We carry visitors between parked cars and entrances at airports and shopping centres, and want to do it without drivers.
Please design an autonomous low-speed passenger shuttle for private grounds. We need 100 a year.

1. It seats four adults with hand luggage, 400 kg in all. Each has a lap belt whose anchorage holds 100 kg at 10 g.
2. People board from either side, without doors: step at most 350 mm high, clear way at least 900 mm wide.
3. It stays within 3.8 m length, 2.0 m width at any steering angle and 2.0 m height. Empty mass is at most 900 kg.
4. It turns round between walls 13 m apart.
5. Laden, it does 20 km/h, climbs 8% continuously and starts on a short 20% ramp.
6. Traction is 7 kW rated at 48 V, from the 8 V GC8 battery blocks that our carts use (up to 264 x 183 x 250 mm, plus terminals).
7. It covers 30 km on level ground per charge, and recharges within 10 hours from a 230 V, 16 A outlet.
8. Laden ground clearance is at least 80 mm.
9. It brakes from 20 km/h within 6 m, and holds itself laden on 20% when power is lost.
10. Every passenger can reach an emergency stop; staff have a radio stop. One failed stop channel must not prevent stopping.
11. It takes our stock wheels: 14 x 5J, offset 35 mm, four studs on a 100 mm circle, 165/55 R14 tyres.
12. It carries our lidar (103 mm across, 72 mm tall) and forward stereo camera (176 x 56 x 58 mm) high up, and also detects obstacles close to nose and tail.
13. It works outdoors all year, in rain, from -10 to 40 °C.
14. Roof and pillars take a 1 kN pull, because people climb in by them. Body panels take a 300 N push.
15. Fuses, service fluids and power electronics can be reached without removing body panels.

## Design

**What the ramp and the passengers demand**

I budget 750 kg empty and size drive and brakes for 1,210 kg laden, which leaves 60 kg for growth. That is about 3 kN on each wheel. For potholes I take three times that, 9 kN. The other hard cases are the belts at 10 g, steering at a standstill, and a stop without power.

**One doorway for two benches**

Two forward-facing rows would each need their own way in. The cabin is about 1,960 mm long at the floor and two benches leave 1,000 mm between their cushions. Split between two rows, that is 500 mm each. Giving each row 900 mm would add 800 mm to a 3.4 m body and break the length limit. Facing benches share the one gap.

**Batteries under the seats, not the floor**

Six blocks give 48 V and weigh 174 kg. Under the floor, a 250 mm block above 125 mm of clearance would already put the step over 350 mm. So three stand under each bench, and the mat lies at 278 mm. The cushion peels off its tapes and four screws free the seat board above them.

**A ladder that steps over the axle**

Two S355 rails, 80 x 40 x 4 mm, carry 40 mm square cross members. With 950 kg spread between the axles, each rail sees 950 x 9.81 x 2.56 / 8 / 2 = 1.5 kN m. That is about 84 MPa, and 250 MPa at three times the load. Behind the cabin the rails would meet the traction motor, and the rear axle as it drops, so they end there. Risers lift the frame to tail rails above the axle.

The belts pull on a 60 x 40 x 5 mm beam. Two people at 10 g put 9.8 kN on each rear seat leg. With a 279 mm lever that is about 200 MPa at its foot, before the gussets are counted.

The frame is sawn tube and laser-cut plate, welded in a jig. At 100 a year this needs no forming tools, but every joint must be a straight or mitred cut.

**Suspension that clears the frame**

A solid front axle at hub height, 269 mm, would lie just above the rails, whose tops are at 230 mm, and would strike them as the wheels drop. Double wishbones avoid that. Their pivots are hardened sleeves in greased bronze bushes.

Behind, a live axle carries motor and gears. Two trailing arms with rubber bushes at both ends, a torque rod and a lateral rod locate it and leave it free to roll.

The front springs give 62 N/mm, or about 32 N/mm at the wheel. A passenger's 981 N on each wheel therefore lowers the front by at most 31 mm, since a bump rubber soon helps the spring. That leaves at least 94 mm under the bodywork, and about 75 mm at full bump, both before the tyres flatten under load.

**Seven kilowatts and a 10.25:1 axle**

Gearless hub motors would each need about 420 N m to start on the ramp. One 33 N m motor with a 10.25:1 axle is smaller.
- Rated: 33 x 10.25 x 0.9 = 304 N m at the wheels. An 8% climb needs 302 N m with 1.5% rolling resistance.
- Peak: 100 x 10.25 x 0.9 = 920 N m. Starting on 20% at 0.5 m/s² needs 835 N m.
- Speed: 20 km/h is about 200 rpm at the wheel and 2,050 rpm at the motor.

**Turning the wheels at a standstill**

On dry ground a laden front wheel resists with about 0.8 x 3 kN x 85 mm = 204 N m. The steering motor gives 60 N m on a pinion of 12 mm pitch radius, so the rack pushes with 60 / 0.012 x 0.9 = 4.5 kN. At full lock the levers are about 87 and 138 mm, and the two wheels need 3.8 kN. The 65 mm of rack travel each way turns the inner wheel by about 35° and the outer by 28°.

**Stopping when something fails**

Stopping in 6 m takes 2.6 m/s², or about 840 N m over four wheels. An electric actuator drives a tandem cylinder, with discs in front and drums behind. A spring-applied brake on the motor gives 100 x 10.25 = 1,025 N m; standing on 20% takes 625 N m.

Two stop buttons sit overhead and one on each bench. They and the radio receiver open a two-channel relay. Either channel drops the traction contactor and applies the wheel brakes.

**A roof people can pull on**

Plastic arches alone would have to take the 1 kN pull through thin walls. I put a 30 x 60 x 3.5 mm steel tube inside each and join the pair with three round bows. If the whole pull reached one leg 1 m below, it would see 1.0 kN m, about 120 MPa sideways or 185 MPa fore and aft. Formed covers sit on a 4 mm elastic bead, so plastic and steel can expand differently.

Acrylic panes take the double curve. Polyurethane surrounds are moulded round them and bonded down. The lidar and camera stand on steel posts from the front bow, so the roof pane carries neither.

**Skins for a hundred a year**

Nose and tail are 5 mm ASA, vacuum formed over one-sided moulds. That asks for draft and rounded corners. A matched injection mould 1.5 m wide would make only 100 shots a year. Lamp buckets, arch feet and the roof console are sintered nylon, which needs no mould.

**Bought units and their wiring**

I buy the axle, motor, rack, brakes, dampers, inverter, charger, lamps and sensors. Power cables and the signal leads to the tail run along the chassis under the cross members. Roof leads come down inside the front pillars. Three hoses cross to the front calipers and the rear axle, and hang in loops so that travel and steering don't pull them.

**Building and reaching it**

The order is chassis, electrics and floor, steering, front corners, rear axle, liners, nose and tail, front tray, benches, canopy, wheels. The canopy's feet are screwed from the wheel wells through holes in the liners. The 12 V fuses, fluid and controller stand under the front hatch. The contactor box with its fuses, inverter and charger are behind two hatches in the tail. Two more fuses sit on batteries under the seats. The front tray is let down from below on slack leads.

**Check against the brief**

1. Payload: not met yet. The rails carry the 400 kg at 84 of their 355 MPa, but the front forks reach yield in a bump until they are of S355MC. Hand luggage has only the floor between the benches; its room beside four people's feet is to be tried. Seats: not met yet for tall people on the rear bench, until the arches are higher. Belt anchorages: to be tested by a pull, since the sum above covers only the seat legs.
2. Boarding: met, with a sill of at most 288 mm (limit 350) and a 1,000 mm way (at least 900).
3. Size: met. Length is about 3.42 m of 3.8 m and height 1.815 m of 2.0 m. The body is 1.5 m wide, and about 1.7 m of 2.0 m with the tyres turned out at full lock. Mass is 750 kg of 900 kg by estimate, to be weighed.
4. Turning: met, about 11.5 m between walls that stand 13 m apart.
5. Speed and the 20% start: met by calculation. The 8% climb: to be tested, since 304 N m against 302 leaves no real margin at 1,210 kg. If it falls short, the axle needs a higher ratio.
6. Supply and batteries: met, with a 7 kW motor and six 8 V blocks, whose 264 x 183 mm fit pockets of 270 x 189 mm.
7. Range: to be tested. The pack holds 7.2 kWh; rolling 30 km takes about 2 kWh at 75% efficiency, before stops and electronics. Charging at 25 A takes 6 hours plus the final phase, also to be tested.
8. Clearance: to be measured. It is 94 mm laden and standing, before the tyres flatten. The 80 mm limit leaves them 14 mm for that, and they may take more. Their loaded radius at 3 kN must be had from the maker; if it is too small, longer springs must lift the body.
9. Holding: met by torque; the rear tyres' grip on a wet slope is to be tested. Braking distance: to be tested, wet and dry.
10. Emergency stops: not met yet, and to be tested. The rear passenger away from the bench's button must lean well forward to reach the overhead one, and a higher roof takes it further from the front bench too. Each bench needs a second button, on its other side. Each channel is to be tried alone.
11. Wheels: met. The hubs have four studs on 100 mm and suit the 35 mm offset; the tyres' load index 72 allows 3.5 kN against 3 kN.
12. Sensors: lidar, camera and ten ultrasonic sensors low down are fitted, the two laser scanners not yet. Detection is to be tested.
13. Weather: to be tested.
14. Roof pull: the tubes hold by calculation at their present height. Legs 185 mm longer would bring them to 185 x 1.185 = 219 MPa, close to the 235 MPa at which their S235 yields, so the tubes and their bolted feet are to be tested. Each foot's two M10 screws, only 30 mm apart, must be worked out first. Panel push: to be tested.
15. Access: met, through three hatches, the seats and the front tray, with every body panel left on.

Five weak spots must still be cured. The rear cushion has only about 915 mm under its bow, so a tall passenger's head can reach it; the bow is padded. The arches' legs must be longer, by an amount to be tried with tall people; the height limit leaves 185 mm, and the roof pull gains leverage. The roof rises behind the lidar and hides the rear from it, which leaves reversing to the ultrasonic sensors. The lidar also hides some near road from the camera. Nose and tail each need a low laser scanner rated for protecting people outdoors, and reversing must be slow enough to stop within its range. The steering has no brake of its own. Its motor needs a spring-applied one, to hold the wheels' angle while the shuttle stops after a power failure. The fork that carries each front wheel just reaches its yield in a 9 kN bump. It must be bent from S355MC instead of S235, for 355 / 235 = 1.5 times the yield.

The model that follows shows none of these changes yet, nor the second button on each bench. The shuttle can't be released to carry people until all of them are made.

design.py (build123d, millimetres) builds the pieces and their assembly, and ends with product, the parts list, where each made piece names the folder of its shop programs. Part 1 of 6:

FILE: design.py
"""X: across, + is its left side; y: rearward from the front axle; z: up."""
import contextlib
import functools
import math
from math import asin, atan, atan2, cos, degrees, radians, sin, tan

from build123d import *


# ---- Main sizes
WHEELBASE, TRACK, WIDTH = 2560, 1290, 1500
TYRE_R, TYRE_W = 269, 165
CLEARANCE = 125                      # lower edge of the bodywork
CABIN_Y = 1375                       # the benches face each other about this line
GLUE_LINE = 0.1                      # under the trimmed rims of formed pieces
SIDES = (1, -1)                      # left, right

# ---- Nose and tail. A row is the control polygon of one section of the left half:
# outer foot, flank, shoulder, crest, inner wall, inner foot. Rows run from the middle round to the wing's end.
SHELL_T, BUCK_Z = 5, 60              # wall; the forming buck starts below the trimmed edge
NOSE = (
    ((0, -440, 60), (0, -427, 230), (0, -421, 440), (0, -417, 560), (0, -335, 670), (0, -205, 758), (0, -110, 758), (0, -80, 670), (0, -50, 60)),
    ((240, -434, 60), (220, -422, 230), (200, -417, 440), (190, -413, 560), (190, -331, 670), (190, -201, 758), (180, -106, 758), (175, -76, 670), (165, -46, 60)),
    ((462, -390, 60), (428, -385, 230), (380, -382, 440), (350, -382, 560), (330, -314, 670), (320, -184, 760), (300, -92, 760), (290, -62, 670), (275, -34, 60)),
    ((496, -392, 60), (462, -378, 230), (414, -370, 440), (388, -371, 560), (385, -303, 671), (385, -171, 761), (360, -82, 761), (345, -52, 670), (325, -25, 60)),
    ((520, -408, 60), (490, -393, 230), (444, -377, 440), (430, -362, 560), (440, -288, 672), (450, -155, 763), (420, -68, 763), (400, -40, 670), (375, -14, 60)),
    ((680, -362, 60), (662, -356, 230), (630, -338, 440), (605, -312, 560), (585, -226, 676), (580, -122, 764), (505, -42, 768), (480, -16, 670), (450, 6, 60)),
    ((756, -322, 60), (750, -310, 230), (743, -266, 440), (735, -195, 570), (708, -135, 686), (692, -72, 774), (562, 5, 774), (545, 25, 670), (518, 40, 60)),
    ((754, -160, 60), (749, -145, 230), (743, -100, 440), (739, -50, 580), (730, -20, 700), (705, 20, 788), (570, 70, 788), (548, 85, 680), (520, 90, 60)),
    ((754, 80, 60), (749, 90, 230), (743, 115, 440), (739, 140, 575), (730, 180, 695), (703, 215, 785), (570, 215, 785), (548, 200, 680), (520, 160, 60)),
    ((754, 200, 60), (750, 235, 200), (745, 300, 365), (742, 355, 475), (732, 420, 580), (703, 470, 665), (570, 470, 665), (545, 410, 580), (520, 240, 60)),
    ((754, 280, 60), (751, 355, 160), (748, 460, 265), (746, 545, 335), (736, 630, 400), (708, 700, 450), (565, 700, 450), (536, 610, 400), (520, 310, 60)),
    ((754, 320, 60), (753, 420, 105), (751, 540, 160), (750, 640, 200), (742, 718, 230), (716, 772, 255), (560, 772, 255), (528, 700, 230), (520, 350, 60)),
    ((754, 340, 60), (754, 445, 60), (754, 570, 60), (754, 670, 60), (748, 730, 60), (722, 778, 60), (555, 778, 60), (520, 725, 60), (520, 370, 60)))
TAIL = (                             # y from the rear axle
    ((0, 420, 60), (0, 414, 230), (0, 406, 440), (0, 396, 580), (0, 335, 710), (0, 225, 808), (0, 100, 808), (0, 72, 690), (0, 45, 60)),
    ((300, 414, 60), (295, 408, 230), (290, 400, 440), (285, 388, 580), (280, 326, 710), (275, 214, 808), (260, 92, 808), (250, 65, 690), (240, 38, 60)),
    ((620, 404, 60), (612, 398, 230), (600, 390, 440), (590, 330, 580), (575, 258, 710), (560, 160, 810), (490, 50, 810), (470, 26, 690), (445, 4, 60)),
    ((754, 388, 60), (749, 382, 230), (743, 372, 440), (735, 262, 580), (712, 165, 710), (692, 92, 812), (562, 15, 812), (545, -8, 690), (518, -26, 60)),
    ((754, 130, 60), (749, 125, 230), (743, 110, 440), (739, 85, 590), (728, 50, 720), (702, 15, 818), (570, -35, 818), (548, -55, 700), (520, -65, 60)),
    ((754, -50, 60), (749, -60, 230), (743, -85, 440), (739, -115, 590), (730, -155, 715), (704, -200, 815), (570, -200, 815), (548, -180, 700), (520, -125, 60)),
    ((754, -150, 60), (750, -180, 200), (745, -235, 370), (741, -285, 500), (734, -340, 610), (710, -385, 690), (570, -385, 690), (545, -325, 610), (520, -185, 60)),
    ((754, -210, 60), (751, -265, 160), (748, -335, 265), (746, -395, 335), (740, -455, 395), (716, -495, 435), (565, -495, 435), (536, -425, 395), (520, -230, 60)),
    ((754, -240, 60), (753, -305, 105), (751, -380, 160), (750, -440, 200), (745, -500, 230), (724, -532, 250), (560, -532, 250), (528, -465, 230), (520, -260, 60)),
    ((754, -255, 60), (754, -325, 60), (754, -400, 60), (754, -460, 60), (750, -512, 60), (730, -540, 60), (555, -540, 60), (520, -480, 60), (520, -275, 60)))
DECK_Z, DECK_HALF, DECK_R = 675, 600, 40           # flat deck behind each bench
BULKHEAD_FOOT, BULKHEAD_TOP = 965, 1010            # from the cabin's middle
WHEEL_ARCH_R, WHEEL_ARCH_Z, WHEEL_ARCH_Y = 315, TYRE_R, 10
COVE_R = 20                                        # between deck and wings
MUDGUARDS = ((446, 720, 355, 8, 104), (556, 700, 305, 110, 95))       # front, rear: from x, to x, radius, sweep forward and back
MUDGUARD_T, MUDGUARD_SCREWS, LINER_STAY_HOLE = 3, (570, 603), 8
LINER_STAYS, LINER_STAY_SCREWS = ((94,), (-104, 60)), (580, 650)      # degrees back from a liner's crown; x of the screws there
TAIL_BAY = (2848, 645, 54)                         # the tail's back is flat round its hatch: y, z of the middle, slope
TAIL_CORNERS = (slice(45, 52), slice(21, 28))      # these sections, round its two tight corners, are faired once more

# ---- Arches. The centre line starts at the front foot: (radius, turn) of each arc, between two straights.
ARCH_X, ARCH_Y, ARCH_Z, TUMBLEHOME = 612, 16, 830, 6      # inner face at the foot; lean inward
ARCH_RAKE, ARCH_LEG = 5, 230
ARCH_ARCS = ((1000, 17), (450, 58), (4880, 17), (600, 52), (1500, 18))
ARCH_W, ARCH_DEPTH, ARCH_EDGE_R, ARCH_T, ARCH_DRAFT = 76, 60, 22, 3, 4
BOW_ANGLES = (52, 89, 126)           # the bows sit where the arch has turned so far from upright; the glazing is parted at the first and the last
CROWN_END, CROWN_ROOF = 100, 38      # rise of the glazing between the arches, upright and overhead
PANE_TS = (5, 4, 5)                  # windscreen, roof, rear pane
PANE_LIFT, PANE_OVER = 45, 34        # the glazing's edge from the arch's centre line, and over its inner face
ARCH_TUBE = (30, 60, 3.5)            # steel tube inside each arch
ARCH_BEAD, ARCH_END_GAP = (24, 4), 2      # elastic adhesive between tube and cover, whose ends move 1.7 in 40 K
FOOT_T = 3                           # wall of the boots at the arches' feet
LEG_END = -138                       # the tube's ends, below the feet
LEG_FOOT_T, LEG_SEAT_T, LEG_BOLT_X = 12, 30, 15      # tapped plate on each end, the block that it stands on, their screws
PANE_FEET = (-62, -18)               # lower edge of windscreen and rear pane
PANE_INSET, PANE_CORNER = 12, 70     # the pane's edge lies inside its black surround
PANE_TOES = 8                        # its four corners are cut level, to stand on while it is trimmed
BORDER, BORDER_CORNERS = 46, (105, 110, 110)
SURROUND_IN, SURROUND_OUT = -6, 7
BOW, BOW_PAD_T = (30, 3), 10         # round tube and wall, rolled to run under the glazing
BOW_SHOE = (60, 18, 15)              # the wedge between a bow and the arch: diameter, mean thickness, out from the arch's centre line
BOW_BEAD, BEAD_SQUEEZE = (20, 4), 0.2     # elastic adhesive between a bow and the surrounds: it backs and seals their seam
LEG_SLOT = (82, 70, 10)              # opening in the wing for the tube and the roof cables

# ---- Fittings in nose and tail
SONAR_D, SONAR_BODY_D = 22, 18                     # hole; sensor in its sleeve
NOSE_SONARS = ((175, 362), (605, 362))             # x, z
WING_SONAR = (583, 345)                            # y, z
TAIL_SONARS = ((200, 362), (580, 362))
TAIL_LAMP, TAIL_LAMP_D = (420, 440), 32            # its threaded stem
PANEL_GASKET = (46, 5, 3.3)                        # diameter, thickness, height over the skin's crown
GASKET_SQUEEZE = 1.5                               # by the ring nut behind the skin
SOCKET_AT = (420, 690)                             # x, z of the charging socket in the tail
SOCKET_FLANGE, SOCKET_SCREWS = (75, 5), 60         # IEC 60309 panel flange, and the square of its screws
AERIAL_AT, AERIAL = (290, 100), (48, 50)           # x, y in the front deck, on each side; diameter, height
KEY_SWITCH_AT = (-400, 130)                        # x, y in the front deck
HEADLAMP = (568, -180, 626, 92)                    # x, y of the scoop's back, z, diameter
INDICATOR = (450, -282, 580, 54)
BUCKET_T, LAMP_STEM = 3, 20
NOTCH_ZS, NOTCH_D = (165, 218), 111                # ways through the bulkheads for rails, arms and cables
CABLE_WAY_XS, CABLE_WAY_Z = ((-40,), (-140, 140)), 230      # nose, tail
DECK_SCREWS, BULKHEAD_SCREWS, BULKHEAD_SCREW_Z = (-300, -100, 100, 300), (285, 345), 190
MOUNT_SLEEVE, MOUNT_RUBBER = (8, 7.5), 3           # at each of them the screw comes tight on a sleeve, with its rubber washer squeezed by 0.5
WING_STAY_X, WING_PLATE_X = 652, 734               # a stay runs into each wing behind the sill, and is bonded to its flank
WING_NOTCH_ZS, WING_NOTCH_D = (138, 172, 206, 240), 50
HATCHES = {"Front": (400, 240), "Rear": (400, 82), "Tail": (570, 200)}      # service openings in the decks and the tail's back
DECK_HATCH_YS = {"Front": 170, "Rear": 2493}
HATCH_RIM, HATCH_GASKET, HATCH_GAP = 30, (10, 2), 1.45      # the gasket is squeezed onto the rivet nuts' flanges

# ---- Sills
SILL_IN, SILL_OUT, SILL_TOP, SILL_T, SILL_GAP = 615, 705, 288, 3, 3
STEP_BAR, STEP_BAR_X = (30, 10), 632               # under each sill's top, where passengers tread
SILL_TAPE = (1080, 24, 3)                          # between sill and rail
RUB_STRIP = (1390, 190, 1000, 44, 4)               # y, z, length, height, thickness

# ---- Chassis
RAIL_X, RAIL_Z, RAIL_TOP, RAIL_FRONT, RAIL_REAR = 200, 190, 230, -365, 2420
TUBE = 40                                          # square tube of cross members, posts and beams
CROSS_YS, CROSS_HALF = (880, 1210, 1540, 1870), 665
FLOOR_Z, FLOOR_T, MAT_T = RAIL_TOP + TUBE, 4, 4
FLOOR_HALF, FLOOR_ENDS, WELL_HALF, BAY_HALF = SILL_IN - 2, (790, 2010), 512, 425
FLOOR_SCREW_XS = (-570, -300, 300, 570)
BEAM_Z, REAR_BEAM_Y = 650, 2580                    # top beams: dampers, decks and arches hang on them
TOWER_Y = 180                                      # front posts, before and behind the axle
TAIL_RAIL_Z, TAIL_RAIL_END = 470, 2897
PLATE_T, ARCH_PLATE_T = 5, 8
TRAY_T, CLINCH_HOLE = 3, 6.4                       # for M5 clinch nuts
RIVET_NUTS = {6: (9, 5, 13), 8: (11, 6, 16)}       # thread: hole, where the thread begins, length
CRUSH_TUBE = (18, 3.5)                             # welded in where a bolt passes through a tube
NOSE_BEARERS, NOSE_TRAY_SCREW_X = (-350, -136, -55, 335), 160      # the front tray hangs under the first two, and is let down for service
TAIL_TRAY_SCREW_YS, EARTH_Y = (2405, 2540, 2620, 2845), 2878
SPLASH_WALLS = {"Computer tray": 170, "Switchgear tray": 84, "Inverter tray": 84}      # their sides are bent up against spray from the wheels
TAIL_TRAY_HALF, TRAY_EAR = 305, (80, 50)           # the inverter tray's sides reach forward past the rear posts: width, length
SHELF_Z, SHELF_BAR_YS, SHELF_SCREW_YS = 490, (-200, 312), (64, 296)      # what is serviced stands on a shelf under the front hatch
SHELF_BAR_X = RAIL_X - TUBE / 2 - 12.5

# ---- Front suspension and steering
KINGPIN_X, KINGPIN_LEAN, CASTER = 545, 8, 4
BOSS_D, BOSS_L, KINGPIN_D, KINGPIN_END_D = 46, 80, 20, 16.1
BUSH_FLANGE = 3
YOKE_T, YOKE_R, YOKE_W, YOKE_WEB, EAR_R = 8, 10, 84, 47, 21      # thickness, bend radius, width; kingpin to the web
EAR_Z = BOSS_L / 2 + BUSH_FLANGE + 0.3
STEER_ARM, STEER_ARM_T = (50, -130), 10            # its ball, outward and forward of the kingpin
BAR, EYE_L, EYE_PLAY = 30, 33.3, 0.35              # square bar of uprights and eyes
PIVOT_SLEEVE, PIVOT_BUSH_D = (12.2, 15.97), 22     # each pivot bolt clamps a hardened sleeve, on which the bushes run
PIVOT_SEAL = (28, 32, 4)                           # a rubber ring round each bush's flange, squeezed between eye and cheek
UPRIGHT_PIVOTS = (-92, 120)
INNER_PIVOT_X, LEG = 258, 25
DAMPER_FOOT_X, DAMPER_LUG_H, DAMPER_L, DAMPER_TOP_Z = 440, 40, 360, 560
FRONT_STROKE, REAR_STROKE = 35, 45                 # each way: 50 at a front wheel, 45 at the rear axle
SPRING_AIDS = {"Front": (62, 6), "Rear": (80, 8)}  # progressive bump rubbers: length, and gap to the damper when empty
SPRING_OD, SPRING_SEAT, SPRING_L = 76, 110, 215
FRONT_SPRING, REAR_SPRING = (11, 8.5, 252), (10, 9.5, 262)       # wire, active coils, free length
RACK_Y, RACK_Z, RACK_BALL_X, RACK_TRAVEL, RACK_FOOT_X = -100, 310, 325, 65, 130
PINION_X, PINION_R = 70, 12
BALL_NECK, SOCKET_L, LOCK_NUT_H = 22, 36, 6        # ball joints: middle to the stud's seat, and to the socket's
BALL_JOINTS = {"Angle": (28, 15, 20, 16, 33), "Axial": (22, 11, 12, 12, 26)}      # ball, neck at the ball and at the collar, stud's thread and length

# ---- Wheels: rim 14 x 5J, offset 35, four M12 studs on PCD 100, centre bore 60.1
RIM_R, BEAD_R, RIM_OFFSET, STUD_PCD, SPOKES = 195, 177, 35, 100, 7
HUB_X = KINGPIN_X + YOKE_WEB + YOKE_T              # the stub axle's shoulder
HUB_FLANGE, HAT_T, RIM_SEAT_T = (62, 74), 6, 12    # from that shoulder
BEARING_BACKS, SHIM_T = (27, 52), 1                # taper rollers 32006; the shim pack is chosen for 0.02 to 0.05 of end play
STUB_SHANK, STUB_HEAD = 38, (50, 12)               # the stub axle goes through the yoke from behind, and is welded round its head
CALIPER_BRACKET_T = 12

# ---- Rear axle
ARM_X, ARM_PIVOT_Y, ARM_Z = 450, 1930, 186         # two arms bushed at both ends, a torque rod and a lateral rod leave it free to rise and roll
ARM_EYE, ARM_BUSH_D = 50, 36
TORQUE_LUG_X, TORQUE_YS, TORQUE_Z = RAIL_X + TUBE / 2 + STEER_ARM_T, (2455, 2635), 352
TORQUE_LUG_H, TORQUE_LUG_LAP = 76, 34              # the torque rod's lug lies on the riser's outer side, and is welded all round
REAR_DAMPER_Z = 233
LAY_Y, MOTOR_Y, FIRST_STAGE, GEAR_RATIO = 86, 150, 3, 10.25
MOTOR_X, MOTOR_R, MOTOR_L, BRAKE_L = -24, 100, 260, 73
MOTOR_PILOT, BRAKE_PILOT, PILOT_L = 110, 60, 3.5   # spigots h7, in recesses H8
TERMINAL_BOX = (98, -30, 70)                       # its middle on the motor
LATERAL_Y, LATERAL_Z, LATERAL_X = 2440, 265, -255  # lateral rod, and its end on the chassis

# ---- Benches: y from the face of the base toward the backrest
BENCH_GAP = 515                                    # from the cabin's middle
BASE_HALF, BASE_DEPTH, BASE_R, BASE_T, BASE_DRAFT = 495, 420, 45, 3, 3
BASE_BOTTOM, BASE_TOP = FLOOR_Z + FLOOR_T + GLUE_LINE, 532
RECESS = (880, 140, 14, 440)                       # length, height, depth, z
SEAT_Z, BOARD_T, SEAT_TUBE = 533, 12, 25           # top of the seat frame
SEAT_FOOT_T, WASHER_T = 8, 1.6
SEAT_BEAM_YS, SEAT_HALF, SEAT_BOLT_Y = (35, 387), 462, 68
BELT_TUBE = (60, TUBE, 5)                          # rear beam, its legs and the backrest posts hold two people of 100 kg at 10 g
SEAT_GUSSET = (28, 200, 8)                         # before and behind each rear leg
ANCHOR_T, ANCHOR_BOLTS = 12, (76, 94)              # plates under each rear leg and on the rail, and their four M10
CUSHION = (894, -15, 368, 95)                      # width, front, back, thickness
BACK_LEAN, BACK_START = 16, 128                    # the backrest begins so far up its posts
BACKREST, BACK_COVER_T = (980, 445, 118), 18
BACK_BOARD = (800, 390, 15)                        # in the foam, on the passengers' side of the posts
BACK_SCREWS, BACK_POST_L = (80, 320), BACK_START + 380
BACK_RIB_X = 320                                   # two tapered ribs on the cover
ARMREST_X, ARMREST_W, ARMREST_SCREWS = 482, 68, (115, 182, 249)
BELT_XS, BUCKLE_XS = (-55, 55), (-405, 405)
VENT_X, VENT_D, VENT_HOLE = 370, 106, 86           # a round grille in each end of the recess
STOP_BUTTON = (90, 415)                            # y, z on the side of each base
STOP_HOLE = 22.3                                   # IEC 60947-5-1 panel hole
CONSOLE, CONSOLE_T, CONSOLE_R = (104, 150, 64), 3, 20      # pod astride the middle bow, with a stop button toward each bench
CONSOLE_DROP = 45                                  # its underside, below the bow's centre line
CONSOLE_SEAT = CONSOLE_DROP - BOW[0] / 2 - PLATE_T - 0.2      # its four bosses meet a plate that is welded under the bow
CONSOLE_SCREWS = [(x, y) for x in (-28, 28) for y in (-17, 17)]
CONSOLE_WAY = (35, CONSOLE[2] / 2, 6)              # y, z and diameter of the hole for its lead
ROOF_PAD_T = 16                                    # foam under the console and under the sensor arms
BATTERY, BATTERY_Y, BATTERY_PLAY = (264, 183, 250), 200, 6       # BCI size GC8 at its largest, without its terminals

# ---- Roof sensors
LIDAR_Y, LIDAR_Z, CAMERA_Y, CAMERA_Z = 222, 1686, 385, 1728      # the two steps of the bracket
BRACKET_T, BRACKET_R, BRACKET_RAMP = 4, 6, (285, 335)
SENSOR_ARM_X, SENSOR_ARM_T = 52, 10                # two arms on the front bow carry the bracket, on posts that stand through the roof
SENSOR_POST_YS, SENSOR_POST_W = (176, 436), 12
BRACKET_SCREWS = [(side * SENSOR_ARM_X, y) for y in SENSOR_POST_YS for side in SIDES]
BOW_PAD_STARTS = {0: SENSOR_ARM_X + 20, 2: 0}      # from the crown of the front and the rear bow
LIDAR_CABLE = (0, 202, 12)
ROOF_HOLE, ROOF_PANE_HOLE, ROOF_SEAL_H = 22, 28, 10      # round each post and the cables, in the surround and in the pane
LIDAR_DOWEL, LIDAR_DOWEL_X = (4, 8), 44.5          # they set the lidar's heading
PLINTH_T, PLINTH_GAP = 2.5, 1.5                    # the plinth is a fairing, and stands clear of the bracket
HOOD = (190, 80, 70, 2)                            # width, depth, height, thickness
HOOD_HOLES = (6.5, 12.2)                           # screws, antenna

# ---- Master controller
PCB, PCB_HOLES, PCB_Z = (120, 84, 1.6), (110, 74), 12
CASE, CASE_T, CASE_SCREWS, CASE_EARS = (152, 116, 29), 3, (142, 106), 168
CASE_SEAL = (126, 90, 3, 2, 1.5)     # inside length and width, breadth, thickness, depth of its groove
CONTROLLER_AT = (-64, 225)
HEADER, HEADER_Y, HEADER_PEG_X = (64, 28, 32), 22, 32      # the shroud of the one sealed 35-way header, which stands through the lid
HEADER_FOOT = (70, 18)               # it stands flat on the board
HEADER_ROWS, HEADER_PITCH, HEADER_PIN_HOLE = (12, 11, 12), 4, 1.5

# ---- Bought electronics: length, width, height, x, y
UNITS = {
    "Driving computer": (240, 180, 80, 0, 85),
    "Router": (100, 60, 28, 95, 240),
    "Inertial unit": (60, 50, 26, 95, 305),
    "Safety relay": (130, 56, 60, -75, 240),
    "Radio stop receiver": (90, 50, 35, -85, 305),
    "Converter": (170, 90, 70, -45, -288),
    "Horn": (70, 40, 75, 118, -276),
    "Brake actuator": (250, 70, 70, 0, -189),
    "Backup battery": (150, 65, 95, -64, 115),
    "Fuse box": (86, 120, 60, 92, 205),
    "Brake reservoir": (60, 56, 75, 92, 100),
    "Inverter": (230, 165, 70, -160, 2735),
    "Charger": (230, 160, 75, 160, 2735),
    "Contactor box": (270, 100, 75, -31, 2472)}
TRAYS = {        # height, units
    "Front tray": (RAIL_TOP - LEG - TRAY_T, ("Converter", "Horn", "Brake actuator")),
    "Computer tray": (RAIL_TOP, ("Driving computer", "Router", "Inertial unit", "Safety relay", "Radio stop receiver")),
    "Service shelf": (SHELF_Z, ("Backup battery", "Fuse box", "Brake reservoir")),
    "Switchgear tray": (TAIL_RAIL_Z + 30, ("Contactor box",)),
    "Inverter tray": (TAIL_RAIL_Z + 30, ("Inverter", "Charger"))}
SOCKETS = {      # x of the sockets on a unit's front, back and top
    "Driving computer": ((-88,), (-60, 45, 100), ()),
    "Router": ((), (), (-36, -12, 12, 36)),
    "Inertial unit": ((), (), (-15, 15)),
    "Safety relay": ((), (), (-50, -30, -10, 10, 30, 50)),
    "Radio stop receiver": ((), (), (0, -28)),
    "Brake reservoir": ((), (), (0,)),
    "Backup battery": ((), (), (56,)),
    "Fuse box": ((), (-30, -10, 10, 30), (-24, 0, 24)),
    "Horn": ((0,), (), ()),
    "Inverter": ((21, 45, 69), (5, 40, 66, 92), ()),
    "Charger": ((-83,), (-90,), ()),
    "Converter": ((), (), (-40, 40)),
    "Contactor box": ((), range(-108, 109, 24), ())}


# ======== Shapes that several pieces share

def fair(points):
    """Twice as many points, nearer to the cubic spline that the given ones control."""
    out = [points[0]]
    for a, b, c in zip(points, points[1:], [*points[2:], None]):
        out += [(a + b) / 2, b if c is None else (a + b * 6 + c) / 8]
    return out


@functools.cache
def wings(front, inset):
    """The horseshoe of bonnet and wings as a solid, inset from the outer skin."""
    half = [[Vector(x, y + (0 if front else WHEELBASE), z) for x, y, z in row] for row in (NOSE if front else TAIL)]
    rows = [fair(fair(row)) for row in [[Vector(-p.X, p.Y, p.Z) for p in row] for row in half[:0:-1]] + half]
    net = list(zip(*(fair(fair(column)) for column in zip(*rows))))
    if not front:
        back = Plane(hatch_place("Tail"))
        for corner in TAIL_CORNERS:
            net[corner] = zip(*(fair(column) for column in zip(*net[corner])))
        net = [[point - back.z_dir * max(0, (point - back.origin).dot(back.z_dir)) for point in row] for row in net]
    last_row, last = len(net) - 1, len(net[0]) - 1
    tangent = lambda a, b, c: (c - b).normalized() + (b - a).normalized()
    sections = []
    for i, row in enumerate(net):
        points = []
        for j, point in enumerate(row):
            a, b = min(max(i, 1), last_row - 1), min(max(j, 1), last - 1)
            normal = tangent(*(r[b] for r in net[a - 1:a + 2])).cross(tangent(*net[a][b - 1:b + 2])).normalized()
            point = point - normal * (inset if front else -inset)
            points.append(Vector(point.X, point.Y, BUCK_Z) if i in (0, last_row) or j in (0, last) else point)
        slopes = [points[1] - points[0], *((c - a) / 2 for a, c in zip(points, points[2:])), points[-1] - points[-2]]
        curves = [Edge.make_spline(points[a:b + 1], [slopes[a], slopes[b]], parameters=list(range(a, b + 1)), scale=False)
                  for a, b in ((0, 12), (12, 18), (18, 25), (25, last))]      # flank, shoulder, crest, inner wall
        sections.append(Wire([*curves, Edge.make_line(points[-1], points[0])]))
    return Solid.make_loft(sections, ruled=True)


def deck_line(front, inset, bottom, back):
    """(y, z) corners from the bulkhead's foot over the deck, to a distance back from the cabin's middle."""
    way, lean = -1 if front else 1, (BULKHEAD_TOP - BULKHEAD_FOOT) / (DECK_Z - BUCK_Z)
    wall = lambda z: (CABIN_Y + way * (BULKHEAD_FOOT + lean * (z - BUCK_Z) + inset), z)
    return [wall(bottom), wall(DECK_Z - inset), (CABIN_Y + way * back, DECK_Z - inset)]


@functools.cache
def cove_stations(front):
    """Along the cove between deck and wings: the centre of its arc, and the normals of wing and deck."""
    reach, stations = COVE_R - 1, []
    with BuildLine(Plane.YZ, mode=Mode.PRIVATE) as middle:
        FilletPolyline(*deck_line(front, -reach, CLEARANCE - 22, BULKHEAD_TOP + (285 if front else 125)), radius=DECK_R + reach)
    wall, bend, deck = sorted(middle.edges(), key=lambda edge: edge.center().Z)
    rays = [(edge @ t, X, X.cross(edge % t)) for edge, shares in ((wall, [k / 12 for k in range(13)]), (bend, (0.2, 0.4, 0.6, 0.8)), (deck, (0, 0.25, 0.5, 0.75, 1))) for t in shares]
    rays.sort(key=lambda ray: ray[0].Z + abs(ray[0].Y - CABIN_Y))
    end, away = rays[-1][0], -Y if front else Y
    rays += [(end + X * 480, X * cos(radians(a)) + away * sin(radians(a)), Z) for a in range(6, 90, 6)] + [(end + X * x, away, Z) for x in range(480, -1, -30)]
    for start, way, up in rays:
        centre, normal = min((hit for hit in wings(front, -reach).find_intersection_points(Axis(start, way)) if (hit[0] - start).dot(way) > 0), key=lambda hit: (hit[0] - start).length)
        stations.append((centre, normal if normal.dot(way) < 0 else -normal, up if up.Z > 0 else -up))
    return stations + [[Vector(-v.X, v.Y, v.Z) for v in station] for station in stations[-2::-1]]


def cove(front, inset):
    sections = []
    for centre, wing, deck in cove_stations(front):
        arc = [centre - normal * (COVE_R + inset) for normal in (wing, (wing + deck).normalized(), deck)]
        root = centre - (wing + deck) * ((COVE_R + inset + 6) / (1 + wing.dot(deck)))
        sections.append(Wire([Edge.make_three_point_arc(*arc), Edge.make_line(arc[2], root), Edge.make_line(root, arc[0])]))
    return Solid.make_loft(sections, ruled=True)


@functools.cache
def hull(front, inset=0, bottom=CLEARANCE):
    """Nose or tail as a solid: the wings and the deck between them, cut off level below."""
    foot, corner, back = deck_line(front, inset, BUCK_Z / 2, CABIN_Y + 100 if front else WHEELBASE + 110 - CABIN_Y)
    with BuildPart(mode=Mode.PRIVATE) as body:
        extrude(Plane.YZ * outline([foot, (*corner, DECK_R - inset), back, (back[0], foot[1])]), DECK_HALF, both=True)
        add(wings(front, inset), clean=False)
        add(cove(front, inset), clean=False)
        split(bisect_by=Plane.XY.offset(bottom))
    return body.part


def arch_plane(side):
    """The inner face of an arch: local x is y, local y rises along the arch, local z points to the pod's left."""
    lean = radians(TUMBLEHOME)
    return Plane((side * ARCH_X, 0, ARCH_Z), x_dir=(0, 1, 0), z_dir=(cos(lean), 0, side * sin(lean)))


def arch_point(turn, out=0):
    """In the arch's plane: where its centre line has turned so far from upright, moved outward by out."""
    y, z, start = ARCH_Y + ARCH_LEG * sin(radians(ARCH_RAKE)), ARCH_LEG * cos(radians(ARCH_RAKE)), ARCH_RAKE
    for radius, sweep in ARCH_ARCS:
        a, b = radians(start), radians(min(max(turn, start), start + sweep))
        y, z, start = y + radius * (cos(a) - cos(b)), z + radius * (sin(b) - sin(a)), start + sweep
    return Vector(y - out * cos(radians(turn)), z + out * sin(radians(turn)))


ARCH_END = ARCH_RAKE + sum(sweep for _, sweep in ARCH_ARCS)


def leg_point(turn, height):
    """On the straight front or rear leg, at a height above the feet."""
    top = arch_point(turn)
    return Vector(top.X + (height - top.Y) * tan(radians(turn)), height)


def arch_stations(first, last, foot=-20):
    """(point, turn) at small steps along the arch, with the leg's end where the arch is run to its end."""
    return [*([(leg_point(first, foot), first)] if first == ARCH_RAKE else []),
            *((arch_point(turn), turn) for turn in range(first, last + 1) if turn % 2 == 0 or turn in (first, last) or abs(turn - 90) < 10),
            *([(leg_point(last, foot), last)] if last == ARCH_END else [])]


@functools.cache
def arch_body(inset, below=0):
    """The left arch cover as a solid in the arch's plane: a drafted, round-edged section along the centre line."""
    top = ARCH_DEPTH + ARCH_BEAD[1] + ARCH_T
    half = lambda z: ARCH_W / 2 + (ARCH_DEPTH + ARCH_T - z) * tan(radians(ARCH_DRAFT)) - inset
    with BuildSketch(mode=Mode.PRIVATE) as section:
        Polygon((-half(-below), -below), (half(-below), -below), (half(top - inset), top - inset), (-half(top - inset), top - inset), align=None)
        fillet(section.vertices().group_by(Axis.Y)[-1], ARCH_EDGE_R - inset)
    return Solid.make_loft([Plane(point, x_dir=(-cos(radians(turn)), sin(radians(turn))), z_dir=(sin(radians(turn)), cos(radians(turn)))) * section.wire()
                            for point, turn in arch_stations(ARCH_RAKE, ARCH_END, -30)], ruled=True)


def glazing_arc(point, turn, out, wider=0):
    """Right end, middle and left end of the glazing's arc across the pod, out from its inner face."""
    outward = Vector(0, -cos(radians(turn)), sin(radians(turn)))
    edge = arch_plane(1).from_local_coords(point + Vector(outward.Y * PANE_LIFT, outward.Z * PANE_LIFT, PANE_OVER))
    crown = CROWN_ROOF + (CROWN_END - CROWN_ROOF) * cos(radians(turn)) ** 2
    radius = (edge.X ** 2 + crown ** 2) / (2 * crown)
    centre, spread = Vector(0, edge.Y, edge.Z) + outward * (crown - radius), asin((edge.X + wider) / radius)
    drift = Vector(0, outward.Z, -outward.Y) * (CROWN_ROOF - CROWN_END) * sin(radians(2 * turn))      # keeps the middle parallel to the arch
    return [centre + (outward * cos(a) + Vector(sin(a), 0, 0)) * (radius + out) + drift * (1 + ((radius + out) * cos(a) - radius) / crown) for a in (-spread, 0, spread)]


def glazing(first, last, inner, outer, wider=0, foot=-130):
    """A slab of the canopy between two turns of the arch."""
    sections = []
    for point, turn in arch_stations(first, last, foot):
        a, b = glazing_arc(point, turn, inner, wider), glazing_arc(point, turn, outer, wider)[::-1]
        sections.append(Wire([Edge.make_three_point_arc(*a), Edge.make_line(a[2], b[0]), Edge.make_three_point_arc(*b), Edge.make_line(b[2], a[0])]))
    return Solid.make_loft(sections, ruled=True)


ON_FLOOR = (Align.CENTER, Align.CENTER, Align.MIN)
HANGING = (Align.CENTER, Align.CENTER, Align.MAX)
X, Y, Z = Vector(1, 0, 0), Vector(0, 1, 0), Vector(0, 0, 1)


def at(origin, z=Z, x=None):
    """A place: its origin, and where the piece's z and x point."""
    z = Vector(z).normalized()
    x = Vector(x) if x is not None else (Y if abs(z.X) > 0.9 else X)
    return Plane(Vector(origin), x_dir=x - z * x.dot(z), z_dir=z).location


def axis_of(place, local=Z):
    return (place * Pos(local)).position - place.position


def outline(corners, holes=()):
    """A flat face from corners (x, y) or (x, y, radius), less holes (x, y, d)."""
    area = sum(a[0] * b[1] - a[1] * b[0] for a, b in zip(corners, [*corners[1:], corners[0]]))
    with BuildSketch(mode=Mode.PRIVATE) as sketch:
        Polygon(*[c[:2] for c in (corners if area > 0 else corners[::-1])], align=None)
        for x, y, radius in (c for c in corners if len(c) == 3):
            fillet(sketch.vertices().sort_by_distance((x, y, 0))[0], radius)
        for x, y, d in holes:
            with Locations((x, y)):
                Circle(d / 2, mode=Mode.SUBTRACT)
    return sketch.sketch


def oblong(x0, y0, x1, y1, radius):
    return [(x0, y0, radius), (x1, y0, radius), (x1, y1, radius), (x0, y1, radius)]


def both_halves(half):
    """The corners of a symmetric outline, from those on its +x side."""
    return [*half, *((-c[0], *c[1:]) for c in half[::-1])]


def plate(corners, thickness, holes=()):
    """A flat piece about z = 0."""
    with BuildPart(mode=Mode.PRIVATE) as part:
        extrude(outline(corners, holes), thickness / 2, both=True)
    return part.part


def turned(profile):
    """A round piece about z, from (radius, z) corners."""
    with BuildPart(mode=Mode.PRIVATE) as part:
        revolve(Plane.XZ * outline(profile), Axis.Z)
    return part.part


def folded(path, thickness, radius):
    """The section of a bent strip: path is its middle line, radius the inner one of the bends."""
    points = [Vector(*p) for p in path]
    ways = [(b - a).normalized() for a, b in zip(points, points[1:])]
    sides = []
    for side in SIDES:
        corners = []
        for point, a, b in zip(points, [ways[0], *ways], [*ways, ways[-1]]):
            corner = point + Z.cross(a + b) * (side * thickness / 2 / (1 + a.dot(b)))
            bend = a.cross(b).Z * side
            corners.append((corner.X, corner.Y, radius + thickness * (bend < 0)) if abs(bend) > 1e-6 else (corner.X, corner.Y))
        sides += corners[::side]
    return outline(sides)


def mirrored(piece, about=Plane.YZ):
    with BuildPart(mode=Mode.PRIVATE) as part:
        add(piece.mirror(about))
    return part.part


# ======== Bodywork

def on_skin(front, start, way):
    """The place where a line from outside meets nose or tail, with z square to the skin."""
    point, normal = min(wings(front, 0).find_intersection_points(Axis(start, way)), key=lambda hit: (hit[0] - Vector(start)).length)
    return at(point, normal if normal.dot(way) < 0 else -normal)


@functools.cache
def sonar_places(front):
    way = Y if front else -Y
    ends = [on_skin(front, Vector(side * x, CABIN_Y, z) - way * WHEELBASE, way) for x, z in (NOSE_SONARS if front else TAIL_SONARS) for side in SIDES]
    return ends + ([on_skin(front, (side * TRACK, *WING_SONAR), X * -side) for side in SIDES] if front else [])


@functools.cache
def tail_fittings():
    """Two lamps and the charging socket."""
    return [on_skin(False, (x, 2 * WHEELBASE, z), -Y) for x, z in (TAIL_LAMP, (-TAIL_LAMP[0], TAIL_LAMP[1]), SOCKET_AT)]


def socket_screws():
    return [tail_fittings()[2] * place for place in GridLocations(SOCKET_SCREWS, SOCKET_SCREWS, 2, 2)]


def deck_fittings():
    """The key switch, and the aerials of router and radio stop."""
    return [Pos(*KEY_SWITCH_AT, DECK_Z), *(Pos(side * AERIAL_AT[0], AERIAL_AT[1], DECK_Z) for side in SIDES)]


def bulkhead_place(front, x):
    """On the cabin's side of a bulkhead at the height of its screws, with z out of it."""
    foot, corner = (Vector(x, *p) for p in deck_line(front, 0, BULKHEAD_SCREW_Z, 0)[:2])
    return at(foot, (corner - foot).cross(X if front else -X))


def body_mounts(front):
    deck = [Pos(x, 0 if front else REAR_BEAM_Y, DECK_Z) for x in DECK_SCREWS]
    return deck + [bulkhead_place(front, side * x) for side in SIDES for x in BULKHEAD_SCREWS]


def shell_holes(front):
    """Round holes of nose or tail: (place with z out of the skin, diameter, reach to either side)."""
    way = 1 if front else -1
    holes = [(place, SONAR_D, 10) for place in sonar_places(front)]
    holes += [(place, MOUNT_SLEEVE[0] + 2, 10) for place in body_mounts(front)]
    holes += [(hatch_place(end) * Pos(*spot), RIVET_NUTS[6][0], 10) for end in hatches_of(front) for spot in hatch_screws(end)]
    for side in SIDES:
        for x in (RAIL_X,) if front else (RAIL_X, ARM_X - 15):
            holes += [(at((side * x, CABIN_Y - way * (BULKHEAD_FOOT + 12), z), Y * way), NOTCH_D, 20) for z in NOTCH_ZS]
        holes += [(at((side * WING_STAY_X, sill_ends()[not front][1][0] - way * 8, z), Y * way), WING_NOTCH_D, 25) for z in WING_NOTCH_ZS]
        for x, y, z, d in (HEADLAMP, INDICATOR) if front else ():
            holes.append((at((side * x, y - 80, z), -Y), d, 80))
    holes += [(at((x, CABIN_Y - way * (BULKHEAD_FOOT + 12), CABLE_WAY_Z), Y * way), NOTCH_D, 20) for x in CABLE_WAY_XS[not front]]
    if front:
        return holes + [(place, STOP_HOLE, 12) for place in deck_fittings()]
    return holes + [(place, TAIL_LAMP_D + 1, 12) for place in tail_fittings()] + [(place, RIVET_NUTS[6][0], 10) for place in socket_screws()]


def leg_place(front, height, side=1):
    """On the axis of an arch tube's leg, with z up the leg."""
    turn = ARCH_RAKE if front else ARCH_END
    low, high = (arch_plane(side).from_local_coords(leg_point(turn, h) + Z * (side * ARCH_DEPTH / 2)) for h in (height, height + 1))
    return at(low, high - low, arch_plane(side).z_dir)


def leg_slot(front):
    """x, y of the opening in the left wing."""
    middle = leg_place(front, LEG_END + (90 if front else 50)).position
    return round(middle.X), round(middle.Y)


def hatches_of(front):
    return ("Front",) if front else ("Rear", "Tail")


def hatch_outline(end, beyond=0):
    """Corners about the middle of a service opening."""
    half_x, half_y = (size / 2 + beyond for size in HATCHES[end])
    return oblong(-half_x, -half_y, half_x, half_y, 20 + beyond)


def hatch_place(end):
    return Pos(0, *TAIL_BAY[:2]) * Rot(-TAIL_BAY[2], 0, 0) if end == "Tail" else Pos(0, DECK_HATCH_YS[end], DECK_Z)


def hatch_opening(end):
    """About its middle, as it is routed from above."""
    half_x, half_y = HATCHES[end][0] / 2, HATCHES[end][1] / 2 * axis_of(hatch_place(end)).Z
    return outline(oblong(-half_x, -half_y, half_x, half_y, 20))


def hatch_screws(end):
    width, length = HATCHES[end]
    return [(share * width, b * (length / 2 + HATCH_RIM - 9)) for share in ((-0.4, 0, 0.4) if end == "Tail" else (-0.3, 0.3)) for b in SIDES]


def body_shell(front):
    axle = (0 if front else WHEELBASE) + WHEEL_ARCH_Y
    slot_x, slot_y = leg_slot(front)
    with BuildPart(mode=Mode.PRIVATE) as openings:
        for side in SIDES:
            with Locations(at((side * TRACK / 2, axle, WHEEL_ARCH_Z), X * side, -Z)):
                Cylinder(WHEEL_ARCH_R, TYRE_W, align=ON_FLOOR)
            with Locations(at((side * WIDTH / 2, axle, CLEARANCE), X * side, Y)):
                Box(WHEELBASE, 2 * CLEARANCE, 10, align=ON_FLOOR)          # a narrow flat along the rim, to lie on while it is routed
            with BuildSketch(Plane((side * slot_x, slot_y, DECK_Z + 10))):
                RectangleRounded(*LEG_SLOT)
            extrude(amount=200)
        for end in hatches_of(front):
            extrude(Pos(hatch_place(end).position) * hatch_opening(end), HATCHES[end][1] / 2, both=True)
        for place, d, reach in shell_holes(front):
            with Locations(place):
                Cylinder(d / 2, 2 * reach)
    (outer_rim, *outer), (inner_rim, *inner) = (hull(front, inset).faces().sort_by(Axis.Z) for inset in (0, SHELL_T))
    with BuildPart() as shell:
        add(Solid(Shell([*outer, *inner, Face(outer_rim.outer_wire(), [inner_rim.outer_wire()])])), clean=False)
        add(openings.part, clean=False, mode=Mode.SUBTRACT)
    return shell.part


def make_nose():
    return body_shell(True)


def make_tail():
    return body_shell(False)


MUDGUARD_Z = BEAM_Z - TUBE / 2 - MOUNT_RUBBER      # it hangs under the top beam on rubber washers


def liner_place(index, angle=0, x=0):
    """On the outside of a liner, so many degrees back from its crown, with z outward."""
    radius = MUDGUARDS[index][2] + MUDGUARD_T
    centre = (x, (0, REAR_BEAM_Y)[index] + (math.copysign(TUBE / 2, angle) if angle else 0), MUDGUARD_Z - radius)
    return Pos(centre) * Rot(-angle, 0, 0) * Pos(0, 0, radius)


def leg_screws(front, side=1):
    """Under the block that an arch's leg stands on, with z down."""
    return [leg_place(front, LEG_END, side) * at((x, 0, -LEG_FOOT_T - LEG_SEAT_T), -Z) for x in (LEG_BOLT_X, -LEG_BOLT_X)]


def mudguard_holes(index):
    """In the left liner's crown: its screws, and ways for the key that tightens the arch's."""
    keys = [place.position + axis_of(place) * ((MUDGUARD_Z - place.position.Z) / axis_of(place).Z) - liner_place(index).position for place in leg_screws(index == 0)]
    return [(x, 0, 7) for x in MUDGUARD_SCREWS] + [(round(key.X), round(key.Y), 20) for key in keys]


def wheel_arch_liner(index):
    """The left one; y = z = 0 is the top of the flat that is screwed to the beam."""
    x0, x1, radius, *sweeps = MUDGUARDS[index]
    with BuildPart() as liner:
        with Locations(((x0 + x1) / 2, 0)):
            Box(x1 - x0, TUBE, MUDGUARD_T, align=HANGING)
        for end, way, sweep in zip(liner.faces().filter_by(Axis.Y).sort_by(Axis.Y), (-1, 1), sweeps):
            revolve(end, Axis((0, way * TUBE / 2, -MUDGUARD_T - radius), X * -way), sweep)
        for x, y, d in mudguard_holes(index):
            with Locations((x, y)):
                Hole(d / 2, MUDGUARD_T)
        with Locations(*(liner_place(index).inverse() * liner_place(index, angle, x) for angle in LINER_STAYS[index] for x in LINER_STAY_SCREWS)):
            Hole(LINER_STAY_HOLE / 2, 2 * MUDGUARD_T)
    return liner.part


def make_left_front_wheel_arch_liner():
    return wheel_arch_liner(0)


def make_right_front_wheel_arch_liner():
    return mirrored(wheel_arch_liner(0))


def make_left_rear_wheel_arch_liner():
    return wheel_arch_liner(1)


def make_right_rear_wheel_arch_liner():
    return mirrored(wheel_arch_liner(1))


@functools.cache
def lamp_bucket(x, y, z, d):
    """Lines a scoop: a cup whose rim follows the nose."""
    with BuildPart() as bucket:
        with Locations(at((x, y + BUCKET_T, z), -Y)):
            Cylinder(d / 2 - 0.1, 200, align=ON_FLOOR)
            Cylinder(LAMP_STEM / 2 + 0.05, 20, mode=Mode.SUBTRACT)
        with Locations(at((x, y, z), -Y)):
            Cylinder(d / 2 - BUCKET_T, 200, align=ON_FLOOR, mode=Mode.SUBTRACT)
        add(wings(True, 0), mode=Mode.INTERSECT)
    return bucket.part


def make_left_headlamp_bucket():
    return lamp_bucket(*HEADLAMP)


def make_right_headlamp_bucket():
    return mirrored(lamp_bucket(*HEADLAMP))


def make_left_indicator_bucket():
    return lamp_bucket(*INDICATOR)


def make_right_indicator_bucket():
    return mirrored(lamp_bucket(*INDICATOR))


@functools.cache
def sill_ends():
    """Three (y, z) on each end of a sill, which follow the wings."""
    heights = (CLEARANCE - 10, (CLEARANCE + SILL_TOP) / 2, SILL_TOP + 10)
    return [[(round(on_skin(front, (SILL_IN + 25, CABIN_Y, z), Y * way).position.Y) - way * SILL_GAP, z) for z in heights] for front, way in ((True, -1), (False, 1))]


def sill_body(inset, beyond=0):
    """The left sill as a long solid."""
    inner, outer, fall = SILL_IN - beyond, SILL_OUT - inset, tan(radians(6))
    top, bottom = (lambda x: SILL_TOP - inset - fall * (x - SILL_IN)), (lambda x: CLEARANCE + inset + fall * (x - SILL_IN))
    with BuildPart(mode=Mode.PRIVATE) as body:
        section = outline([(inner, bottom(inner)), (outer, bottom(outer), 20 - inset), (outer, top(outer), 48 - inset), (inner, top(inner))])
        extrude(Plane.XZ.offset(-CABIN_Y) * section, 700, both=True)
    return body.part


@functools.cache
def make_left_sill():
    front, rear = sill_ends()
    with BuildPart() as sill:
        with BuildSketch(Plane.YZ):
            with BuildLine():
                ThreePointArc(*front)
                Line(front[2], rear[2])
                ThreePointArc(*rear[::-1])
                Line(rear[0], front[0])
            make_face()
        extrude(amount=TRACK, dir=X)
        add(sill_body(0), mode=Mode.INTERSECT)
        add(sill_body(SILL_T, 10), mode=Mode.SUBTRACT)
    return sill.part


def make_right_sill():
    return mirrored(make_left_sill())


def make_rub_strip():
    with BuildPart() as strip:
        with BuildSketch():
            SlotOverall(*RUB_STRIP[2:4])
        extrude(amount=RUB_STRIP[4] / 2, both=True)
    return strip.part


@functools.cache
def make_left_arch_cover():
    with BuildPart() as cover:
        add(arch_body(0, -GLUE_LINE), clean=False)
        add(arch_body(ARCH_T, 12), clean=False, mode=Mode.SUBTRACT)
        split(bisect_by=Plane.ZX.offset(ARCH_END_GAP))
    return cover.part


def make_right_arch_cover():
    return mirrored(make_left_arch_cover(), Plane.XY)


def arch_band(width, front_end, rear_end):
    """A face along the arch's centre line, cut square at two heights."""
    edges, ends = [], []
    for out in (width / 2, -width / 2):
        turn = ARCH_RAKE
        for _, sweep in ARCH_ARCS:
            edges.append(Edge.make_three_point_arc(*(arch_point(turn + sweep * k / 2, out) for k in range(3))))
            turn += sweep
        for turn, height in ((ARCH_RAKE, front_end), (ARCH_END, rear_end)):
            ends.append(leg_point(turn, height) + arch_point(turn, out) - arch_point(turn))
            edges.append(Edge.make_line(ends[-1], arch_point(turn, out)))
    return Face(Wire([*edges, Edge.make_line(ends[0], ends[2]), Edge.make_line(ends[1], ends[3])]))


def make_arch_tube():
    width, depth, wall = ARCH_TUBE
    with BuildPart() as tube:
        extrude(arch_band(width, LEG_END, LEG_END), depth / 2, both=True)
        extrude(arch_band(width - 2 * wall, LEG_END - 1, LEG_END - 1), depth / 2 - wall, both=True, mode=Mode.SUBTRACT)
    return tube.part


def make_arch_bead():
    width, thickness = ARCH_BEAD
    with BuildPart() as bead:
        extrude(arch_band(width, 10, 15), thickness / 2 + BEAD_SQUEEZE, both=True)
    return bead.part


def arch_liner(index):
    """Cemented to the arch cover's rims between two bows, or between a foot and a bow, it shuts the cover round the tube, on which it is free to slide."""
    with BuildPart() as liner:
        extrude(arch_band(ARCH_W + 8, 6, 12), ARCH_T / 2, both=True)
        with Locations(*(Pos(arch_point(turn)) * Rot(0, 0, -turn) for turn in BOW_ANGLES)):
            Box(2 * ARCH_W, BOW_SHOE[0] + 6, 2 * ARCH_T, mode=Mode.SUBTRACT)
    return liner.solids().sort_by(Axis.X)[index]


def make_front_pillar_liner():
    return arch_liner(0)


def make_front_roof_liner():
    return arch_liner(1)


def make_rear_roof_liner():
    return arch_liner(2)


def make_rear_pillar_liner():
    return arch_liner(3)


def shoe_face(index):
    """The middle of the left shoe's cut face."""
    return arch_plane(1).from_local_coords(arch_point(BOW_ANGLES[index], BOW_SHOE[2]) - Z * BOW_SHOE[1])


@functools.cache
def bow_arc(index):
    """A bow's centre line: the place of its crown, with y outward in the bow's plane; its radius; its angle from crown to end."""
    turn, drop = BOW_ANGLES[index], BOW_BEAD[1] + BOW[0] / 2
    edge, crown, _ = glazing_arc(arch_point(turn), turn, SURROUND_IN)
    low_edge, low_crown, _ = glazing_arc(arch_point(turn), turn, SURROUND_IN - drop)
    along = Vector(0, sin(radians(turn)), cos(radians(turn)))
    edge, crown = (low - along * (low - seam).dot(along) for low, seam in ((low_edge, edge), (low_crown, crown)))
    rise = crown - Vector(0, edge.Y, edge.Z)
    place, radius = at(crown, X.cross(rise), X), round((edge.X ** 2 + rise.length ** 2) / (2 * rise.length), -1)
    end = Plane(place).to_local_coords(shoe_face(index))
    return place, radius, degrees(atan2(end.X, end.Y + radius))


def on_bow(index, angle):
    """So many degrees left of the crown, with x along the bow."""
    place, radius, _ = bow_arc(index)
    return place * Pos(0, -radius) * Rot(0, 0, -angle) * Pos(0, radius)


def along_bow(index, section, first, last):
    """About the crown: a section, whose y points to the glazing, carried round between two angles."""
    (place, radius, _), turn = bow_arc(index), radians(BOW_ANGLES[index])
    outward = axis_of(place.inverse(), Vector(0, -cos(turn), sin(turn)))
    with BuildPart() as part:
        revolve(place.inverse() * on_bow(index, first) * at((0, 0, 0), X, outward.cross(X)) * section, Axis((0, -radius, 0), -Z), last - first)
    return part.part


def roof_bow(index):
    (d, wall), sweep = BOW, bow_arc(index)[2]
    with BuildSketch() as section:
        Circle(d / 2)
        Circle(d / 2 - wall, mode=Mode.SUBTRACT)
    return along_bow(index, section.sketch, -sweep, sweep)


def make_front_bow():
    return roof_bow(0)


def make_middle_bow():
    return roof_bow(1)


def make_rear_bow():
    return roof_bow(2)


def bow_bead(index):
    """The middle one lies under the bare pane, between the surround's borders."""
    (width, gap), (_, radius, sweep) = BOW_BEAD, bow_arc(index)
    sweep -= degrees((10 if index == 1 else 1) / radius)
    with BuildSketch() as section:
        Rectangle(width, BOW[0] / 2 + gap - SURROUND_IN * (index == 1) + BEAD_SQUEEZE, align=(Align.CENTER, Align.MIN))
        Circle(BOW[0] / 2, mode=Mode.SUBTRACT)
    return along_bow(index, section.sketch, -sweep, sweep)


def make_front_bow_bead():
    return bow_bead(0)


def make_middle_bow_bead():
    return bow_bead(1)


def make_rear_bow_bead():
    return bow_bead(2)

def bow_pad(index, start):
    """A slit foam sleeve on the left half of a bow, from a distance beside the crown."""
    _, radius, sweep = bow_arc(index)
    with BuildSketch() as section:
        Circle(BOW[0] / 2 + BOW_PAD_T)
        Circle(BOW[0] / 2, mode=Mode.SUBTRACT)
        split(bisect_by=Plane.XZ.offset(-8))
    half = (sweep - degrees((start + 2) / radius)) / 2
    return along_bow(index, section.sketch, -half, half)


def make_front_bow_pad():
    return bow_pad(0, BOW_PAD_STARTS[0])


def make_rear_bow_pad():
    return bow_pad(2, BOW_PAD_STARTS[2])


def shoe_axes(index):
    """Of the left shoe, toward the cabin: square to the arch, and along the bow."""
    return -arch_plane(1).z_dir, axis_of(on_bow(index, bow_arc(index)[2]), -X)


def shoe_mitre(index):
    return round(Vector.get_angle(*shoe_axes(index)), 1)


def bow_shoe(index):
    d, thickness, _ = BOW_SHOE
    with BuildPart() as shoe:
        with BuildSketch(Plane.YZ.offset(-thickness / 2)):
            Circle(d / 2)
        extrude(amount=d)
        split(bisect_by=Plane((thickness / 2, 0, 0), z_dir=(-1, tan(radians(shoe_mitre(index))), 0)))
    return shoe.part


def make_front_bow_shoe():
    return bow_shoe(0)


def make_middle_bow_shoe():
    return bow_shoe(1)


def make_rear_bow_shoe():
    return bow_shoe(2)


def console_place():
    """The middle of the console's underside, below the crown of the middle bow."""
    return Pos(bow_arc(1)[0].position - Z * CONSOLE_DROP)


def console_ends():
    return [at((0, way * CONSOLE[1] / 2, CONSOLE[2] / 2), Y * way) for way in SIDES]


def console_outline():
    width, length, _ = CONSOLE
    return oblong(-width / 2, -length / 2, width / 2, length / 2, CONSOLE_R)


def make_roof_console():
    width, length, height = CONSOLE
    with BuildPart() as console:
        extrude(outline(console_outline()), height)
        offset(amount=-CONSOLE_T, openings=console.faces().sort_by(Axis.Z)[-1])
        with Locations(*CONSOLE_SCREWS):
            Cylinder(8, CONSOLE_SEAT, align=ON_FLOOR)
            Cylinder(5, CONSOLE_SEAT - 4, align=ON_FLOOR, mode=Mode.SUBTRACT)
            Hole(2.75)
        with BuildSketch(Plane.YZ):
            with Locations((0, CONSOLE_DROP + height / 2)):
                SlotCenterToCenter(height, BOW[0] + 2, rotation=90)
        extrude(amount=width, both=True, mode=Mode.SUBTRACT)
        with Locations(*console_ends()):
            Hole(STOP_HOLE / 2, 2 * CONSOLE_T)
        with Locations(at((-width / 2, *CONSOLE_WAY[:2]), -X)):
            Hole(CONSOLE_WAY[2] / 2, 2 * CONSOLE_T)
    return console.part


def console_pad_holes():
    with BuildPart(mode=Mode.PRIVATE) as holes:
        with Locations(*CONSOLE_SCREWS):
            Cone(6, 5, ROOF_PAD_T, align=ON_FLOOR)
    return holes.solids()


def make_console_pad():
    with BuildPart() as pad:
        add(pillow(console_outline(), ROOF_PAD_T, ROOF_PAD_T - 2))
        add(console_pad_holes(), mode=Mode.SUBTRACT)
    return pad.part


@functools.cache
def foot_body(front, inset=0):
    """The flared boot from an arch cover down into the left wing."""
    turn, plane = (ARCH_RAKE if front else ARCH_END), arch_plane(1)
    rows = ((-0.5, 70, 90, 16), (-30, 74, 94, 22), (-50, 88, 108, 30), (-68, 100, 122, 36), (-130, 104, 126, 38)) if front else \
        ((-0.5, 70, 92, 16), (-12, 84, 104, 22), (-22, 104, 122, 28), (-95, 108, 126, 30))      # height, across, along, corner
    sections = []
    for height, across, along, corner in rows:
        a, b = (across + ARCH_BEAD[1]) / 2 - inset, along / 2 - inset
        place = at(plane.from_local_coords(leg_point(turn, height - 1.6 * inset) + Z * (ARCH_DEPTH + ARCH_BEAD[1]) / 2), plane.y_dir)
        sections.append((place * outline(oblong(-a, -b, a, b, corner - inset))).wire())
    return Solid.make_loft(sections, ruled=True)


@functools.cache
def arch_foot(front):
    with BuildPart() as foot:
        add(foot_body(front))
        add(foot_body(front, FOOT_T), mode=Mode.SUBTRACT)
        add(wings(front, 0).moved(Pos(0.5, 0, 1)), mode=Mode.SUBTRACT)      # room for sealant
        with Locations(leg_place(front, 0)):
            Box(ARCH_TUBE[1] + 0.3, ARCH_TUBE[0] + 0.3, 400, mode=Mode.SUBTRACT)
            if front:
                with Locations((0, 21, 0)):
                    Box(24, 14, 400, mode=Mode.SUBTRACT)                   # cable way
    return foot.part


def make_left_front_arch_foot():
    return arch_foot(True)


def make_right_front_arch_foot():
    return mirrored(arch_foot(True))


def make_left_rear_arch_foot():
    return arch_foot(False)


def make_right_rear_arch_foot():
    return mirrored(arch_foot(False))


# ======== Glazing

PANE_TURNS = ((ARCH_RAKE, BOW_ANGLES[0]), (BOW_ANGLES[0], BOW_ANGLES[2]), (BOW_ANGLES[2], ARCH_END))
PANE_TILTS = (73, 0.5, -63.5)            # each pane is formed and trimmed lying level


def pane_plane(index):
    return Plane(Rot(PANE_TILTS[index], 0, 0))
